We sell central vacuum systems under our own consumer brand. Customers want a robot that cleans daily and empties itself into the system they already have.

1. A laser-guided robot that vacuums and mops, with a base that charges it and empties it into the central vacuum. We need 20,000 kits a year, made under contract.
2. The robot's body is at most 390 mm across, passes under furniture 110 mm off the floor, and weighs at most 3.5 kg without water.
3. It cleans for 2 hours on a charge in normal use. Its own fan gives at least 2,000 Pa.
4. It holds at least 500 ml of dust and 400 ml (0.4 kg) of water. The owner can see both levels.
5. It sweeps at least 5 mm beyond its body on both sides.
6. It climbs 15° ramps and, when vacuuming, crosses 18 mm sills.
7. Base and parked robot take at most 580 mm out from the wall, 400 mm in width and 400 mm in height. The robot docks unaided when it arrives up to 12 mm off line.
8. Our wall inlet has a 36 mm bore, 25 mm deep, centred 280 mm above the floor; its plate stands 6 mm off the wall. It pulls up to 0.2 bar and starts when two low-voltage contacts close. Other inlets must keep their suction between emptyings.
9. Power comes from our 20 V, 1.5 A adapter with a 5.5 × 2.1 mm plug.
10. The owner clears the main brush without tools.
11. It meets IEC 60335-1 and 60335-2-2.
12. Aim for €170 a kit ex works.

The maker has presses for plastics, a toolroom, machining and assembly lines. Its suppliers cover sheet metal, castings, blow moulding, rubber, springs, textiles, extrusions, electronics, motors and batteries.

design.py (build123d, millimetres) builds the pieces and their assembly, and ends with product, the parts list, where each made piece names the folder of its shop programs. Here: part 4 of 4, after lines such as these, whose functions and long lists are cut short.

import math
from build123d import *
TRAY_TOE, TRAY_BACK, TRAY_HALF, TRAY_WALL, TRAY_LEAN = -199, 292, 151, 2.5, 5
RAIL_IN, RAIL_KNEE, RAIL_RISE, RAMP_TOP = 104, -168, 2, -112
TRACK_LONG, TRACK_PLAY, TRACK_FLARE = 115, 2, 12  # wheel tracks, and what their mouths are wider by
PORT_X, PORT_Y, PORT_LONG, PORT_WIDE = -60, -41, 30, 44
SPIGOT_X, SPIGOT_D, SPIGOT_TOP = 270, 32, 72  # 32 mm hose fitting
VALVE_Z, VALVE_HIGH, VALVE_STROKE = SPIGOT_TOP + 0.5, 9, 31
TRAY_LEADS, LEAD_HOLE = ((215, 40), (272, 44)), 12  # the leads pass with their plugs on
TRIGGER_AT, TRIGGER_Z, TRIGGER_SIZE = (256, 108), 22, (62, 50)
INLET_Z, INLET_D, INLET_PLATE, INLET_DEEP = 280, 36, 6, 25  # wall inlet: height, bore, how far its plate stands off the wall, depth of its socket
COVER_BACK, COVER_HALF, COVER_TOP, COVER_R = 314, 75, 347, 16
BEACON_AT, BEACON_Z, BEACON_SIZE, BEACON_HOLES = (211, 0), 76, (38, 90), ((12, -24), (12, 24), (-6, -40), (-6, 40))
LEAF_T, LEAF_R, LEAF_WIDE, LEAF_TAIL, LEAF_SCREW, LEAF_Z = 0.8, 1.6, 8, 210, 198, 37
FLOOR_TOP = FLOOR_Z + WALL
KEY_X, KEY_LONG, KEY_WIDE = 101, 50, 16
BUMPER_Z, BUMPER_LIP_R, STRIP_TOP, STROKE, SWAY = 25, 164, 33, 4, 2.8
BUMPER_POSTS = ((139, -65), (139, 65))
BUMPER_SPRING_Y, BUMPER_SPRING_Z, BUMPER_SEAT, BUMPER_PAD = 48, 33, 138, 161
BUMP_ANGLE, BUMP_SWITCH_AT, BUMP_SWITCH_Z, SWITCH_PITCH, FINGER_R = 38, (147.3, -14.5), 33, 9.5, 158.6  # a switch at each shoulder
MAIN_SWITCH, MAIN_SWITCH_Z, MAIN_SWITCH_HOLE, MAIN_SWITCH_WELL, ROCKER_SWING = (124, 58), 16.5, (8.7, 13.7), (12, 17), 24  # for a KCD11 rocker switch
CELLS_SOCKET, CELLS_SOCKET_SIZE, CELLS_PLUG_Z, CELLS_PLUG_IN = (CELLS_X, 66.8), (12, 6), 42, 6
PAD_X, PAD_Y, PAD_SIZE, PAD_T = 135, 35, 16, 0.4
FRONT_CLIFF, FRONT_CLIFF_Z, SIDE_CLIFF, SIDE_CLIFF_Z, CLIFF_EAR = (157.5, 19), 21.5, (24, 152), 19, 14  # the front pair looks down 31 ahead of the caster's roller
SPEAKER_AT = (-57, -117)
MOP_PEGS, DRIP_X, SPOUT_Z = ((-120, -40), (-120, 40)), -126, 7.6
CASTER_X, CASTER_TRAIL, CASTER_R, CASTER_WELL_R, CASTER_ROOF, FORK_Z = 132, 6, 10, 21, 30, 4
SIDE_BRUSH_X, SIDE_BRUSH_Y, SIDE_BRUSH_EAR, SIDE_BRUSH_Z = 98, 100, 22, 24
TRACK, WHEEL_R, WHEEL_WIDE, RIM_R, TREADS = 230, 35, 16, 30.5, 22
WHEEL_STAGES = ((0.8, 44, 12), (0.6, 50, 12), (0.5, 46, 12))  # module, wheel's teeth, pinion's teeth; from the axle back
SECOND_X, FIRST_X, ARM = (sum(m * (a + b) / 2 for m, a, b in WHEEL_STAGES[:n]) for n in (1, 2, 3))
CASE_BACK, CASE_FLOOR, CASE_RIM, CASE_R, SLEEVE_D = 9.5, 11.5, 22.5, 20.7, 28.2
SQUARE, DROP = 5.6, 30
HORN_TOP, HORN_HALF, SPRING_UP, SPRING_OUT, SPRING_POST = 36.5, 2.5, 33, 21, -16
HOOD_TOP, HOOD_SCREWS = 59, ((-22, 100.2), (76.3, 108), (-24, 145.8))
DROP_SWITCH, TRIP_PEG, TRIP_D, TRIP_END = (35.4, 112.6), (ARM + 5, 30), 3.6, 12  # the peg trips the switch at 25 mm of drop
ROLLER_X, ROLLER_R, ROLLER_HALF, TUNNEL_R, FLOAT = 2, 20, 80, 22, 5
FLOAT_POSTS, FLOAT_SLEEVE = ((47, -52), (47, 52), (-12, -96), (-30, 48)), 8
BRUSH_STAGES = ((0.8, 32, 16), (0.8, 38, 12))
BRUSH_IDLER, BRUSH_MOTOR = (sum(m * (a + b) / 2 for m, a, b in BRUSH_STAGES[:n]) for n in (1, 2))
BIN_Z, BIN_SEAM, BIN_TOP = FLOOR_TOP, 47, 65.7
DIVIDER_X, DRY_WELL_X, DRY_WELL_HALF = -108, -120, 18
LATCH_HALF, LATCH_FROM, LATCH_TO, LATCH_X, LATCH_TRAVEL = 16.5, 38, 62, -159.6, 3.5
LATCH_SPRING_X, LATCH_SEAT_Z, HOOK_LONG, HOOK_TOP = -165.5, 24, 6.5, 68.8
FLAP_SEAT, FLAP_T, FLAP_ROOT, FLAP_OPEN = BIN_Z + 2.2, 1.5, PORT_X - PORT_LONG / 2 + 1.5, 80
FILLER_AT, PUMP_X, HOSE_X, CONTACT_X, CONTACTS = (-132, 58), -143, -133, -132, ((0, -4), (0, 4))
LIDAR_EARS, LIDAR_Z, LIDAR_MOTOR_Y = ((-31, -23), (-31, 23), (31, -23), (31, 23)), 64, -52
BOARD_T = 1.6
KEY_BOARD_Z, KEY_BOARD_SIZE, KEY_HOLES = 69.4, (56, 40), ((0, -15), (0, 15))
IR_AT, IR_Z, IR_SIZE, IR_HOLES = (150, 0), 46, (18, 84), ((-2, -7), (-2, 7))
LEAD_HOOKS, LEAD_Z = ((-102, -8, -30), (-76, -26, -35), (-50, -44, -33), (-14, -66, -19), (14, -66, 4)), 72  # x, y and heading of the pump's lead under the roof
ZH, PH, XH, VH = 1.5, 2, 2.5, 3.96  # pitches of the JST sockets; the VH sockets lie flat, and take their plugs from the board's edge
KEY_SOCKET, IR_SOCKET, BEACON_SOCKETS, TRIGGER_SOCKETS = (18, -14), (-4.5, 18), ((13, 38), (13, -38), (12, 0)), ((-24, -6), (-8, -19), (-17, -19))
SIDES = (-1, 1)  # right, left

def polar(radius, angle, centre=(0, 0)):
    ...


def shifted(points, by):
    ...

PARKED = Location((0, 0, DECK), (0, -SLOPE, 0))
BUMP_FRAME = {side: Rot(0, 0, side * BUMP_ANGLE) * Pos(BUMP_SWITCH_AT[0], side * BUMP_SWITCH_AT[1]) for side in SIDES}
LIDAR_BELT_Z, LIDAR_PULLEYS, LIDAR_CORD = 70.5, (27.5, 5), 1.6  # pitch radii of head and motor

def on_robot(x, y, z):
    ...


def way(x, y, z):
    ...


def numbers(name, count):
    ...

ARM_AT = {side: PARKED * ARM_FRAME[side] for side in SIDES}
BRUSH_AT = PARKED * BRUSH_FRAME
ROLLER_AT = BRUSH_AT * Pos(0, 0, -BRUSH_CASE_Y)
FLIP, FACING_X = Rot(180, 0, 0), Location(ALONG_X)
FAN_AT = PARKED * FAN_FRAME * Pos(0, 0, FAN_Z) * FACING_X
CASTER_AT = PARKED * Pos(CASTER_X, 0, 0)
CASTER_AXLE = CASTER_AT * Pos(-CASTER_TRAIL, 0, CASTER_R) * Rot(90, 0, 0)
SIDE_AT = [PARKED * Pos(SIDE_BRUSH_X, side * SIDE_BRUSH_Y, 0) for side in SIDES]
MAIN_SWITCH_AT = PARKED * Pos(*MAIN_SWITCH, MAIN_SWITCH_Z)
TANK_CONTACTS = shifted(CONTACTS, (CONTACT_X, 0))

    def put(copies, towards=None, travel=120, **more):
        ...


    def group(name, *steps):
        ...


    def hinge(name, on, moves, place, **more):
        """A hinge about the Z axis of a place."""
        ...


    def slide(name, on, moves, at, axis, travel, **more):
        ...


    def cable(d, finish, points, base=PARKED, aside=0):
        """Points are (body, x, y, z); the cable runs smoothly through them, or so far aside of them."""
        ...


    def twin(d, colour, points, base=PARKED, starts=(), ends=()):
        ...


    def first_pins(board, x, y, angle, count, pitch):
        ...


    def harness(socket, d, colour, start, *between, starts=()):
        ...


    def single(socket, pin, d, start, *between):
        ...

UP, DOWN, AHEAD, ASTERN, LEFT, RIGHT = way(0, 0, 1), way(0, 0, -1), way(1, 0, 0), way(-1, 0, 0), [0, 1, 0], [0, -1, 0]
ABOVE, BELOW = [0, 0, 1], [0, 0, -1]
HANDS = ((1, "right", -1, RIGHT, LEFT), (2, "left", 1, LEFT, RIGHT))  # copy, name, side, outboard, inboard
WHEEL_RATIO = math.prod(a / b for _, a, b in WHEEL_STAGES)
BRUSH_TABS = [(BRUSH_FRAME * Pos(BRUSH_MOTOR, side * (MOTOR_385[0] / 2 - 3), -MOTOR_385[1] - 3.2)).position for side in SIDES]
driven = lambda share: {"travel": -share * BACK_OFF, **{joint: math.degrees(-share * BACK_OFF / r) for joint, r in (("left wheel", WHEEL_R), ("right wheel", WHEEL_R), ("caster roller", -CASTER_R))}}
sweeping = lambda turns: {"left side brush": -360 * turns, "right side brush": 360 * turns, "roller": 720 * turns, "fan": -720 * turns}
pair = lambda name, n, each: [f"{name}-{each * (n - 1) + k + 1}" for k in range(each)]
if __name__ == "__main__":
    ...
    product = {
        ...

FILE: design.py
        "joins": [
            ["Duct cover-1", "Tray-1", "weld"], ["Port seal-1", "Tray-1", "snap"], ["Valve body-1", "Tray-1", "glue"], ["Hose-1", "Valve body-1", "press"], ["Inlet elbow-1", "Hose-1", "press"], ["Inlet cover-1", "Tray-1", "snap"],
            ["Station base-1", "Tray-1", "rests"], ["Station window-1", "Station case-1", "weld"],
            ["Top disc-1", "Upper shell-1", "glue"], ["Contact block-1", "Upper shell-1", "glue"], ["Speaker-1", "Chassis-1", "glue"], ["Main switch-1", "Chassis-1", "snap"], ["Fan gasket-1", "Fan housing-1", "glue"],
            ["Battery socket-1", "Chassis-1", "glue"], ["Battery pad-1", "Battery door-1", "glue"], ["Lid seal-1", "Bin lid-1", "glue"], ["Hose grommet-1", "Bin tub-1", "press"],
            ["Bumper cap-1", "Bumper-1", "weld"], ["Wall window-1", "Bumper-1", "weld"], ["Front window-1", "Bumper-1", "weld"],
            ["Caster stem-1", "Caster fork-1", "press"], ["Caster pin-1", "Caster roller-1", "press"], ["Caster clip-1", "Caster stem-1", "snap"],
            ["Brush guard-1", "Brush housing-1", "snap"], ["Scraper-1", "Brush guard-1", "overmould"], ["Mouth gasket-1", "Brush housing-1", "glue"], ["Idler pin-1", "Brush gear case-1", "press"], ["Brush pinion-1", "Brush rotor-1", "press"],
            ["Drive cap-1", "Roller core-1", "press"], ["Idle cap-1", "Roller core-1", "press"], ["Felt washer-1", "Idle cap-1", "press"],
            ["Drive bearing outer ring-1", "Brush gear case-1", "press"], ["Drive bearing inner ring-1", "Roller gear-1", "press"], ["Idle bearing outer ring-1", "Bearing block-1", "press"], ["Idle bearing inner ring-1", "Idle cap-1", "press"],
            ["Bin top-1", "Bin tub-1", "weld"], ["Lid seal-1", "Bin top-1", "press"], ["Filler plug-1", "Bin top-1", "snap"], ["Emptying flap-1", "Bin tub-1", "snap"], ["Filter-1", "Bin tub-1", "press"],
            ["Prefilter-1", "Filter-1", "press"], ["Port gasket-1", "Bin tub-1", "glue"], ["Pump-1", "Bin tub-1", "glue"], ["Bin deflector-1", "Bin top-1", "weld"], ["Tank contacts-1", "Bin top-1", "glue"],
            ["Mop cloth-1", "Mop plate-1", "glue"],  # it clings to a glued hook tape and peels off for washing
            *[join for n, hand, *_ in HANDS for join in (
                [f"Charging pad-{n}", "Chassis-1", "stake"], [f"Touch spring-{n}", "Key board-1", "solder"], [f"Magnet-{n}", "Chassis-1", "glue"], [f"Magnet-{n + 2}", "Mop plate-1", "glue"], [f"Magnet-{n + 2}", f"Magnet-{n}", "magnet"],
                [f"Tyre-{n}", f"Wheel-{n}", "overmould"], [f"Wheel pinion-{n}", f"Wheel rotor-{n}", "press"], [f"Pivot pin-{n}", f"Gear cover-{n}", "press"],
                [f"Bearing outer ring-{n}", f"{hand.title()} gear case-1", "press"], [f"Bearing inner ring-{n}", f"Output gear-{n}", "press"],
                *[[pin, f"{hand.title()} gear case-1", "press"] for pin in pair("Gear pin", n, 2)], *[[bristle, f"Side brush hub-{n}", "overmould"] for bristle in pair("Tuft", n, 3)])],
        ],

        "joints": [
            # The robot rolls off the tray on its own wheels, and then goes anywhere
            slide("travel", "dock", "robot", (0, 0, 0), list(Vector(way(TRACK_LONG, 0, -RAIL_RISE)).normalized()), [TRAY_TOE - 60, 0], loose=True),
            *[joint for n, hand, side, *_ in HANDS for joint in (
                hinge(f"{hand} suspension", "robot", f"{hand} arm", ARM_AT[side] * Pos(ARM, 0, CASE_BACK) * Rot(90 + 90 * side, 0, 0), range=[0, DROP], lifted=True),
                hinge(f"{hand} wheel", f"{hand} arm", f"{hand} wheel", ARM_AT[side] * Pos(0, 0, CASE_BACK) * Rot(90 - 90 * side, 0, 0)),
                hinge(f"{hand} second gear", f"{hand} arm", f"{hand} second gear", ARM_AT[side] * Pos(SECOND_X, 0, 17)),
                hinge(f"{hand} first gear", f"{hand} arm", f"{hand} first gear", ARM_AT[side] * Pos(FIRST_X, 0, 17)),
                hinge(f"{hand} rotor", f"{hand} arm", f"{hand} rotor", ARM_AT[side] * Pos(ARM, 0, 0)),
                hinge(f"{hand} side brush", "robot", f"{hand} side brush", SIDE_AT[n - 1] * Pos(0, 0, SIDE_BRUSH_Z)))],
            hinge("caster swivel", "robot", "caster", CASTER_AT * Pos(0, 0, CASTER_ROOF + 5)),
            hinge("caster roller", "caster", "caster roller", CASTER_AXLE),
            slide("brush float", "robot", "brush unit", (*FLOAT_POSTS[0], FLOOR_TOP), UP, [0, FLOAT], holds_by="load"),
            hinge("roller", "brush unit", "roller", ROLLER_AT), hinge("brush idler", "brush unit", "brush idler", BRUSH_AT * Pos(BRUSH_IDLER, 0, 7)),
            hinge("brush rotor", "brush unit", "brush rotor", BRUSH_AT * Pos(BRUSH_MOTOR, 0, -10)),
            hinge("laser", "robot", "laser head", PARKED * Pos(0, 0, LIDAR_BELT_Z)), hinge("laser rotor", "robot", "laser rotor", PARKED * Pos(0, LIDAR_MOTOR_Y, 60)),
            hinge("fan", "robot", "impeller", FAN_AT * Pos(0, 0, 28)),
            {"name": "valve", "type": "slide", "on": "dock", "moves": "valve gate", "at": [SPIGOT_X, 0, VALVE_Z + VALVE_HIGH / 2], "axis": RIGHT, "range": [0, VALVE_STROKE]},
            hinge("main switch", "robot", "main rocker", MAIN_SWITCH_AT * FACING_X, range=[0, ROCKER_SWING], holds_by=["Main switch-1", "Main rocker-1"]),
            slide("bumper", "robot", "bumper", (*BUMPER_POSTS[0], BUMPER_Z), AHEAD, [-STROKE, 0]),
            slide("bin", "robot", "bin", (DIVIDER_X, 0, BIN_Z), AHEAD, [-150, 0], comes_out=True, after={"latch": -LATCH_TRAVEL}),
            slide("latch", "bin", "latch", (LATCH_X, 0, LATCH_FROM), UP, [-LATCH_TRAVEL, 0]),
        ],
        "stops": [
            *[{"joint": f"{hand} suspension", "at": at, "between": [f"{hand.title()} gear case-1", f"{hand.title()} hood-1"]} for _, hand, *_ in HANDS for at in (0, DROP)],
            {"joint": "bumper", "at": 0, "between": ["Bumper-1", "Chassis-1"]}, {"joint": "bumper", "at": -STROKE, "between": ["Bumper-1", "Chassis-1"]},
            {"joint": "brush float", "at": 0, "between": ["Brush housing-1", "Chassis-1"]}, {"joint": "brush float", "at": FLOAT, "between": ["Brush housing-1", "Float washer-1"]},
            {"joint": "latch", "at": 0, "between": ["Bin latch-1", "Bin top-1"]}, {"joint": "latch", "at": -LATCH_TRAVEL, "between": ["Bin latch-1", "Bin tub-1"]},
            {"joint": "bin", "at": 0, "between": ["Bin tub-1", "Chassis-1"]},
        ],
        "couples": [
            *[couple for n, hand, side, *_ in HANDS for couple in (
                {"follows": f"{hand} second gear", "drive": f"{hand} wheel", "ratio": -side * WHEEL_STAGES[0][1] / WHEEL_STAGES[0][2], "between": [f"Second gear-{n}", f"Output gear-{n}"]},
                {"follows": f"{hand} first gear", "drive": f"{hand} second gear", "ratio": -WHEEL_STAGES[1][1] / WHEEL_STAGES[1][2], "between": [f"First gear-{n}", f"Second gear-{n}"]},
                {"follows": f"{hand} rotor", "drive": f"{hand} first gear", "ratio": -WHEEL_STAGES[2][1] / WHEEL_STAGES[2][2], "between": [f"Wheel pinion-{n}", f"First gear-{n}"]})],
            {"follows": "brush idler", "drive": "roller", "ratio": -BRUSH_STAGES[0][1] / BRUSH_STAGES[0][2], "between": ["Brush idler-1", "Roller gear-1"]},
            {"follows": "brush rotor", "drive": "brush idler", "ratio": -BRUSH_STAGES[1][1] / BRUSH_STAGES[1][2], "between": ["Brush pinion-1", "Brush idler-1"]},
            {"follows": "laser rotor", "drive": "laser", "between": ["Laser pulley-1", "Laser head-1"], "belt": "Laser belt-1"},
        ],
        "drives": [
            *[drive for n, hand, *_ in HANDS for drive in (
                {"joint": f"{hand} wheel", "by": [f"Wheel motor-{n}", f"Wheel rotor-{n}"], "rated": 0.2, "peak": 0.6, "speed": round(4700 * 6 / WHEEL_RATIO)},
                {"joint": f"{hand} side brush", "by": [f"Side gearmotor-{n}", f"Side output-{n}"], "rated": 0.03, "peak": 0.09, "speed": 900})],
            {"joint": "roller", "by": ["Brush motor-1", "Brush rotor-1"], "rated": 0.05, "peak": 0.2, "speed": 7200},
            {"joint": "laser", "by": ["Laser base-1", "Laser pulley-1"], "rated": 0.004, "peak": 0.01, "speed": 1980},
            {"joint": "fan", "by": ["Fan housing-1", "Fan impeller-1"], "rated": 0.009, "peak": 0.015, "speed": 132000},
            {"joint": "valve", "by": ["Valve body-1", "Valve gate-1"], "rated": 20, "peak": 40, "speed": 15},
        ],
        "tools": [{"on": "Bin tub-1", "at": on_robot(-132, 0, 38), "payload_kg": 0.4}],
        "springs": [
            *[{"copy": f"Wheel spring-{n}", "from": ["robot", on_robot(SPRING_POST, side * (TRACK / 2 + SPRING_OUT), WHEEL_R + SPRING_UP)], "to": [f"{hand} arm", on_robot(ARM - HORN_HALF, side * (TRACK / 2 + SPRING_OUT), WHEEL_R + SPRING_UP)]} for n, hand, side, *_ in HANDS],
            *[{"copy": f"Bumper spring-{n}", "from": ["robot", on_robot(BUMPER_SEAT, side * BUMPER_SPRING_Y, BUMPER_SPRING_Z)], "to": ["bumper", on_robot(BUMPER_PAD, side * BUMPER_SPRING_Y, BUMPER_SPRING_Z)]} for n, _, side, *_ in HANDS],
            {"copy": "Latch spring-1", "from": ["bin", on_robot(LATCH_SPRING_X, 0, LATCH_SEAT_Z)], "to": ["latch", on_robot(LATCH_SPRING_X, 0, LATCH_FROM)]},
        ],
        "bends": [bend for n, hand, *_ in HANDS for bend in ([f"Switch lever-{n}", "Bumper-1"], [f"Switch lever-{n + 2}", f"{hand.title()} gear case-1"], [f"Dock contact-{n}", f"Charging pad-{n}"],
                                                             [f"Contact leaf-{n}", f"Contact pad-{n}"])]
                 + [["Port seal-1", copy] for copy in ("Chassis-1", "Brush guard-1", "Brush housing-1", "Scraper-1", "Battery door-1", "Roller core-1", *numbers("Roller blade", 2), *numbers("Bristle strip", 2))]
                 + [[tuft, copy] for tuft in numbers("Tuft", 6) for copy in ("Tray-1", "Station base-1")],  # the contact leaves also wipe over the bin's top as it slides
        "limbs": [{"name": "flap", "of": "Emptying flap-1", "box": [[FLAP_ROOT, PORT_Y - PORT_WIDE / 2, BIN_Z], [FLAP_ROOT + PORT_LONG, PORT_Y + PORT_WIDE / 2, FLAP_SEAT + 1]],
                   "at": on_robot(FLAP_ROOT, PORT_Y, FLAP_SEAT - FLAP_T), "axis": LEFT, "range": [0, FLAP_OPEN]}],
        # Supply rails
        #   20 V, 1.5 A: adapter > trigger board (fuse, start relay, valve) > beacon board > dock contacts > charging pads > charger on the main board, which runs by itself, also into a flat pack
        #   14.4 V, 2.3 A in normal use, 3.5 A at full power and 8 A for a moment: battery > 5 A slow fuse on the main board > main switch under the nose > all motors and converters
        #   5 V, 2 A: step-down converter > laser, pump, amplifier;  3.3 V, 0.8 A: regulator > controller, navigation module with radio, gyro, sensors, key
        #   Laser and infrared sensors hang on load switches, which are off while the robot sleeps
        # Loads and inputs, each on the main board's socket of its name
        #   wheel motors, 1.2 A peak: a DRV8870 bridge each, with two Hall lines; braked by shorting
        #   roller motor, 2.5 A peak, side brush motors, 0.4 A, pump and laser motor, 0.2 A: a low-side MOSFET each, with a diode; a shunt tells of a jam in any brush
        #   valve, 0.2 A: a low-side MOSFET on the trigger board, with a diode
        #   fan, 2.1 A at full speed and 0.9 A in normal use: its own driver, with speed and tacho lines;  speaker: bridge amplifier
        #   cliff, wall and front infrared sensors, bump and drop switches, touch key: inputs of the controller. With either drop switch tripped, it stops all drives
        #   bin: sensed through the pump's winding; without it, fan and brushes stay off
        "cables": [
            *harness("battery", 1.8, "red", ("robot", *CELLS_SOCKET, CELLS_PLUG_Z + CELLS_PLUG_IN), (*CELLS_SOCKET, 52), (*CELLS_SOCKET, 56), (86, 69, 64), (91, 78, 70), (94, 88, 69), (97, 89, 62), (96, 82, 61.5), starts=shifted([(-VH / 2, 0), (VH / 2, 0)], CELLS_SOCKET)),
            *harness("switch", 1.8, "red", ("robot", *MAIN_SWITCH, MAIN_SWITCH_Z + 16.5), (124, 58, 40), (121, 68, 49), (118, 82, 55), (114, 89, 61), (109, 84, 63), starts=shifted([(0, -2.5), (0, 2.5)], MAIN_SWITCH)),
            single("roller", 0, 1.5, ("brush unit", *BRUSH_TABS[0]), (20, 37, 60), (32, 38, 67), (45, 38, 69.5)),
            single("roller", 1, 1.5, ("brush unit", *BRUSH_TABS[1]), (37, 36, 46), (40, 34, 56), (42, 35, 65), (46, 36, 69)),
            *harness("fan", 1.5, "yellow", ("robot", -61.3, 136.8, 41), (-58, 142, 50), (-54, 137, 65), (-46, 110, 70), (-22, 86, 70), (2, 54, 71), (28, 39, 71.5), (45, 27, 70)),
            # The leads of laser, pump and key have service loops: they are plugged in with the shell held 100 above the chassis
            *harness("laser", 1.5, "white", ("robot", 32, 0, 61.5), (38, -3, 60), (40, -18, 53), (39, -46, 50), (34, -68, 51), (24, -70, 53), (22, -54, 55), (30, -34, 58), (39, -17, 64), (43, -7, 70), (48, -1, 70)),
            *harness("pump", 1.2, "blue", ("robot", CONTACT_X + 10, 0, BIN_TOP + 5.7), *[(x, y, LEAD_Z) for x, y, _ in LEAD_HOOKS], (30, -63, LEAD_Z),
                     (50, -51, 68), (72, -46, 65), (86, -38, 65), (84, -22, 65), (70, -16, 67), (57, -18, 69), starts=shifted(TANK_CONTACTS, (10, 0))),
            *harness("speaker", 1.1, "red", ("robot", *SPEAKER_AT, FLOOR_TOP + 5), (-56, -115, 28), (-50, -106, 60), (-44, -97, 69), (-20, -84, 69), (18, -76, 68), (44, -42, 69)),
            *harness("key", 1.1, "white", ("robot", KEY_X + KEY_SOCKET[0], KEY_SOCKET[1], KEY_BOARD_Z), (119, -17, 64.5), (121, -27, 67), (120, -42, 70), (104, -49, 71), (74, -46, 71),
                     (61, -34, 71), (64, -24, 71), (78, -26, 71), (92, -30, 70), starts=first_pins((KEY_X, 0), *KEY_SOCKET, 0, 6, ZH)),
            *harness("infrared", 1.2, "white", ("robot", IR_AT[0] + IR_SOCKET[0], IR_SOCKET[1], IR_Z + BOARD_T), (145.5, 17, 56), (143, 9, 66), (137, 2, 69), starts=first_pins(IR_AT, *IR_SOCKET, 90, 5, PH)),
            single("pads", 0, 1.4, ("robot", PAD_X - 6, PAD_Y, FLOOR_TOP + PAD_T), (126, 36, 26), (132, 40, 42), (141, 47, 54), (141, 44, 65), (137, 40, 69)),
            single("pads", 1, 1.4, ("robot", PAD_X - 6, -PAD_Y, FLOOR_TOP + PAD_T), (125, -33, 26), (114, -20, 44), (112, 18, 49), (128, 46, 50), (141, 50, 55), (141, 47, 66), (137, 41, 70.5)),
            *harness("wall", 1.1, "white", ("robot", 40, -156.5, 61), (45, -152, 66), (68, -142, 68), (84, -124, 68), (93, -92, 70), (96, -66, 69)),
            *[lead for n, hand, s, *_ in HANDS for lead in (
                *harness(f"{hand} wheel", 1.8, "yellow", (f"{hand} arm", ARM + 9, s * 88, WHEEL_R), (63, s * 81, 38), (58, s * 77, 52), (57, s * 71, 66), (57, s * 63, 70)),
                *harness(f"{hand} drop", 1.1, "green", ("robot", DROP_SWITCH[0] - 4.5, s * DROP_SWITCH[1], HOOD_TOP + 4.4), (32, s * 112, 68.5), (40, s * 110, 71), (56, s * 101, 70), (68, s * 80, 69), (70, s * 63, 69)),
                *harness(f"{hand} brush", 1.2, "red", ("robot", *polar(10, 90 - 45 * s, (SIDE_BRUSH_X, s * SIDE_BRUSH_Y)), SIDE_BRUSH_Z + 34), (102 + 5 * s, s * 98 + 5, 65), (114, s * 80, 70), (117, s * 63, 69)),
                *harness(f"{hand} bump", 1.1, "green", ("robot", *(BUMP_FRAME[s] * Pos(-6, 0, BUMP_SWITCH_Z + 3.2)).position), (117, s * 72, 38), (114, s * 62, 44), (124, s * 42, 49), (138, s * 28, 52), (141.5, s * 24, 60), (139, s * 23, 68), (135, s * 23, 68.5)),
                *harness(f"{hand} front cliff", 1.1, "white", ("robot", FRONT_CLIFF[0] - 2, s * FRONT_CLIFF[1], FRONT_CLIFF_Z + 1.5), (155, s * 21, 29), (149, s * 32, 38), (142, s * 52, 44), (133, s * 68, 54), (127, s * 68, 65), (126, s * 62, 69)),
                *harness(f"{hand} side cliff", 1.1, "white", ("robot", SIDE_CLIFF[0], s * SIDE_CLIFF[1], SIDE_CLIFF_Z + 3), (24, s * 149, 34), (34, s * 145.5, 52), (56, s * 146, 58), (72, s * 143, 63), (78, s * 122, 65), (74, s * 92, 66), (73, s * 76, 67), (78, s * 63, 70)))],
            *twin(1.1, "blue", [("bin", CONTACT_X, 0, BIN_TOP - 7), ("bin", CONTACT_X - 3, 0, 54), ("bin", PUMP_X - 3, 0, 51), ("bin", PUMP_X - 4, 0, 43)], starts=TANK_CONTACTS, ends=shifted(CONTACTS, (PUMP_X - 4, 0))),
            cable(3, "clear", [("bin", PUMP_X + 3, 4, 48), ("bin", PUMP_X + 5, 1, 56), ("bin", HOSE_X, -7, 50), *[("bin", HOSE_X, -y, BIN_SEAM) for y in (13, 16, 21.5, 24.5)], ("bin", HOSE_X, -33, 38), ("bin", HOSE_X, -35, 16)]),
            cable(3, "clear", [("bin", PUMP_X + 3, -4, 48), ("bin", PUMP_X + 8, 4, 54), ("bin", DRIP_X - 2, 8, 47), ("bin", DRIP_X, 2, 32), ("bin", DRIP_X, 0, BIN_Z + 7)]),
            *twin(1.5, "red", [("dock", *shifted(TRIGGER_SOCKETS, TRIGGER_AT)[0], TRIGGER_Z), ("dock", 231, 101, 11), ("dock", 222, 94, 6), ("dock", 214, 76, 8), ("dock", 214, 50, 16), ("dock", *TRAY_LEADS[0], 29), ("dock", *TRAY_LEADS[0], 43),
                                      ("dock", 224, 36, 58), ("dock", 234, 18, 70), ("dock", 234, 8, 83), ("dock", 227, 2, 89), ("dock", *shifted(BEACON_SOCKETS, BEACON_AT)[2], BEACON_Z + BOARD_T)], Location(),
                  first_pins(TRIGGER_AT, *TRIGGER_SOCKETS[0], 90, 2, XH), first_pins(BEACON_AT, *BEACON_SOCKETS[2], 90, 2, XH)),
            *[cable(1.4, colour, [("dock", LEAF_TAIL - 3, s * PAD_Y, LEAF_Z + LEAF_T), ("dock", 210.5, s * 38, 38.4), ("dock", 215, s * 43.6, 40), ("dock", 216, s * 45, 48), ("dock", 232, s * 43, 68), ("dock", 233, s * 40, 83), ("dock", 228, s * 38, 88),
                                  ("dock", BEACON_AT[0] + BEACON_SOCKETS[0][0], s * BEACON_SOCKETS[0][1], BEACON_Z + BOARD_T)], Location()) for s, colour in zip(SIDES, ("black rubber", "red rubber"))],
            *twin(1.2, "white", [("dock", *shifted(TRIGGER_SOCKETS, TRIGGER_AT)[1], TRIGGER_Z), ("dock", 249, 87, 12), ("dock", 260, 72, 10), ("dock", 273, 48, 26), ("dock", TRAY_LEADS[1][0] + 2.5, TRAY_LEADS[1][1], 43), ("dock", TRAY_LEADS[1][0] + 2.5, TRAY_LEADS[1][1], 58),
                                        ("dock", 285, 36, 200), ("dock", 300, 23, INLET_Z + 16), ("dock", 303, 7, INLET_Z + 21)], Location(), first_pins(TRIGGER_AT, *TRIGGER_SOCKETS[1], 0, 2, PH)),
            *twin(1.2, "blue", [("dock", *shifted(TRIGGER_SOCKETS, TRIGGER_AT)[2], TRIGGER_Z), ("dock", 240, 87, 12), ("dock", 252, 68, 10), ("dock", 268, 47, 26), ("dock", TRAY_LEADS[1][0] - 2.5, TRAY_LEADS[1][1], 43), ("dock", TRAY_LEADS[1][0] - 2.5, TRAY_LEADS[1][1], 58),
                                       ("dock", 290, 32, 100), ("dock", 299, 0, 125), ("dock", 288, -30, 138), ("dock", 273, -38, 134), ("dock", SPIGOT_X, -VALVE_STROKE - 8, VALVE_Z + VALVE_HIGH + 41)], Location(),
                  first_pins(TRIGGER_AT, *TRIGGER_SOCKETS[2], 0, 2, PH)),
        ],
        "order": [
            put("Tray-1"), put("Duct cover-1", BELOW, 20), put("Port seal-1", UP, 20), put("Trigger board-1", BELOW, 50), put(numbers("Trigger screw", 4), BELOW, 50),
            group("station", put("Station base-1"), put(numbers("Dock contact", 2), BELOW, 20), put(numbers("Contact screw", 2), BELOW, 20), put("Beacon board-1", ABOVE, 40), put(numbers("Beacon screw", 4), ABOVE, 40),
                  group("station hood", put("Station case-1"), put("Station window-1", [-1, 0, 0], 50)), put("@station hood", ABOVE, 80), put(numbers("Station screw", 2), BELOW, 80)),
            put("@station", ABOVE, 50), put("Valve body-1, Valve gate-1", ABOVE, 40), put("Hose-1", ABOVE, 40), put("Inlet elbow-1", ABOVE, 40), put("Inlet cover-1", ABOVE, 280),
            group("robot", put("Chassis-1"), put(numbers("Charging pad", 2) + ["Magnet-1", "Magnet-2"], DOWN, 20), put("Main switch-1, Main rocker-1", DOWN, 30), put("Battery socket-1", DOWN, 60),
                  put(numbers("Front cliff sensor", 2) + numbers("Side cliff sensor", 2) + ["Wall sensor-1", "Speaker-1"], UP), put(numbers("Sensor screw", 5), UP),
                  group("caster", put("Caster fork-1"), put("Caster stem-1", DOWN, 45), put("Caster roller-1", DOWN, 30), put("Caster pin-1", LEFT, 30)), put("@caster", DOWN, 50), put("Caster clip-1", path=[way(-8, 0, 0), way(-8, 0, 40)]),
                  *[step for n, hand, _, outboard, inboard in HANDS for step in (
                      group(f"{hand} arm", put(f"{hand.title()} gear case-1"), put(f"Bearing outer ring-{n}, Bearing inner ring-{n}", outboard, 30), put(pair("Gear pin", n, 2), outboard, 30),
                            put(f"Wheel motor-{n}, Wheel rotor-{n}, Hall board-{n}, Encoder magnet-{n}", inboard, 40), put(pair("Motor screw", n, 2), outboard, 30),
                            *[put(f"{name}-{n}", outboard, 35) for name in ("Wheel pinion", "Output gear", "First gear", "Second gear", "Gear cover", "Pivot pin")], put(pair("Case screw", n, 3), outboard, 30),
                            group(f"{hand} tyred wheel", put(f"Wheel-{n}"), put(f"Tyre-{n}", outboard, 25)), put(f"@{hand} tyred wheel", inboard, 50), put(f"Wheel screw-{n}", inboard, 50)),
                      put(f"@{hand} arm", UP), put(f"{hand.title()} hood-1", UP), put(pair("Hood screw", n, 3), UP), put(f"Wheel spring-{n}", UP),
                      put(f"Side gearmotor-{n}, Side output-{n}", UP), put(pair("Gearmotor screw", n, 2), UP))],
                  *[put(f"Switch-{n}, Switch lever-{n}", UP) for n in range(1, 5)], put(numbers("Switch screw", 8), UP),
                  group("brush unit", put("Brush housing-1"),
                        group("roller", put("Roller core-1"), put(numbers("Roller blade", 2) + numbers("Bristle strip", 2), LEFT, 160), put("Drive cap-1", LEFT, 20), put("Idle cap-1", RIGHT, 20), put("Felt washer-1", RIGHT, 20),
                              group("idle bearing", put("Bearing block-1"), put("Idle bearing outer ring-1, Idle bearing inner ring-1", LEFT, 10)), put("@idle bearing", RIGHT, 20)),
                        put("@roller", DOWN, 50), group("guard", put("Brush guard-1"), put("Scraper-1", DOWN, 15)), put("@guard", DOWN, 40), put("Mouth gasket-1", ASTERN, 20),
                        group("brush drive", put("Brush gear case-1"), put("Drive bearing outer ring-1, Drive bearing inner ring-1", LEFT, 25), put("Idler pin-1", LEFT, 25), put("Brush motor-1, Brush rotor-1", RIGHT, 25), put(numbers("Brush motor screw", 2), LEFT, 25),
                              *[put(name, LEFT, 25) for name in ("Brush pinion-1", "Roller gear-1", "Brush idler-1", "Brush gear cover-1", "Brush cover screw-1")]),
                        put("@brush drive", LEFT, 60), put(numbers("Brush case screw", 2), LEFT, 30)),
                  put("@brush unit", UP), put(numbers("Float washer", 4), UP), put(numbers("Float screw", 4), UP), put(numbers("Fan mount", 2), UP),
                  group("fan", put("Fan housing-1, Fan impeller-1"), put("Fan gasket-1", list(-Plane(FAN_AT).z_dir), 20)), put("@fan", UP), put(numbers("Fan screw", 2), UP),
                  group("bumper", put("Bumper-1"), put("Front window-1", ASTERN, 30), put("Wall window-1", LEFT, 30), put("Bumper cap-1", UP, 20)),
                  put("Infrared board-1", UP), put("Infrared screen-1", UP), put(numbers("Infrared screw", 2), UP), put("@bumper", path=[way(0, 0, 3), way(200, 0, 0)]), put(numbers("Bumper washer", 2), path=[way(0, 0, 25), way(-8, 0, 25), way(-8, 0, 70)]), put(numbers("Bumper screw", 2), UP),
                  put(numbers("Bumper spring", 2), path=[way(0, 0, 9), way(-16, 0, 9), way(-16, 0, 60)]), put("Main board-1", UP), put(numbers("Board screw", 6), UP),
                  group("bin", put("Bin tub-1"), put("Emptying flap-1, Port gasket-1", DOWN, 20), put("Pump-1, Latch spring-1, Hose grommet-1", UP, 50), put("Bin latch-1", UP, 50),
                        group("bin cover", put("Bin top-1"), put("Tank contacts-1, Contact pad-1, Contact pad-2", DOWN, 30), put("Bin deflector-1", DOWN, 30)), put("@bin cover", UP, 40),
                        group("filters", put("Filter-1"), put("Prefilter-1", list(-Plane(FAN_AT).z_dir), 20)), put("@filters", list(Plane(FAN_AT).z_dir), 40),
                        group("lid", put("Bin lid-1"), put("Lid seal-1", DOWN, 10)), put("@lid", UP, 20), put("Filler plug-1", UP, 20)),
                  put("@bin", ASTERN, 160),
                  group("top", put("Upper shell-1"), put("Top disc-1", UP, 10), put("Turret cap-1", UP, 30), put(numbers("Turret screw", 3), DOWN, 70), put(["Laser base-1", "Laser head-1", "Laser pulley-1", "Laser belt-1", *numbers("Laser optics", 3)], DOWN, 90),
                        put(numbers("Laser screw", 4), DOWN, 60), put("Key-1", DOWN, 70), put("Contact block-1, Contact leaf-1, Contact leaf-2", DOWN, 70), 
                        group("keys", put("Key board-1"), put(numbers("Touch spring", 2), UP, 15)), put("@keys", DOWN, 60), put(numbers("Key screw", 2), DOWN, 60)),
                  put("@top", UP), put(numbers("Shell screw", 6), DOWN, 80), put("Battery-1", DOWN, 60), group("door", put("Battery door-1"), put("Battery pad-1", UP, 10)), put("@door", DOWN, 25), put(numbers("Door screw", 4), DOWN, 30),
                  *[step for n, hand, *_ in HANDS for step in (group(f"{hand} side brush", put(f"Side brush hub-{n}"), put(pair("Tuft", n, 3), UP, 15)), put(f"@{hand} side brush", DOWN, 25), put(f"Hub screw-{n}", DOWN, 25))],
                  group("mop", put("Mop plate-1"), put("Magnet-3, Magnet-4", UP, 10), put("Mop cloth-1", DOWN, 10)), put("@mop", DOWN, 25)),
            put("@robot", UP, 130),
        ],
        "show": [
            {"move": {"valve": VALVE_STROKE, "flap": FLAP_OPEN}, "seconds": 0.3}, {"move": {"valve": 0, "flap": 0}, "seconds": 0.3},
            {"move": {**driven(1), "caster swivel": 180, "laser": 540}, "seconds": 1.3, "steady": True},
            {"move": {**driven(0.55), **sweeping(2), "caster swivel": 0, "laser": 1080}, "seconds": 1.4, "steady": True},
            {"move": {**driven(0), "laser": 1440}, "seconds": 0.9},
            {"move": {"bumper": -STROKE, "latch": -LATCH_TRAVEL}, "seconds": 0.3}, {"move": {"bumper": 0, "bin": -90}, "seconds": 0.6}, {"move": {"bin": 0}, "seconds": 0.5}, {"move": {"latch": 0}, "seconds": 0.2},
        ],
        "spec": {"size": [None, 350, COVER_TOP], "grams": 4200, "volts": 14.4, "watts": 33, "run_hours": 2,
                 "flows": [{"of": "air", "bar": 0.2, "in": on_robot(PORT_X, PORT_Y, 26), "out": [COVER_BACK + 10, 0, INLET_Z], "open": {"flap": FLAP_OPEN, "valve": VALVE_STROKE}, "shut": {"valve": 0}, "bore": 18},
                           {"of": "air", "in": on_robot(-21, 0, 24), "out": on_robot(-70, 0, 30), "bore": 12}]},
    }
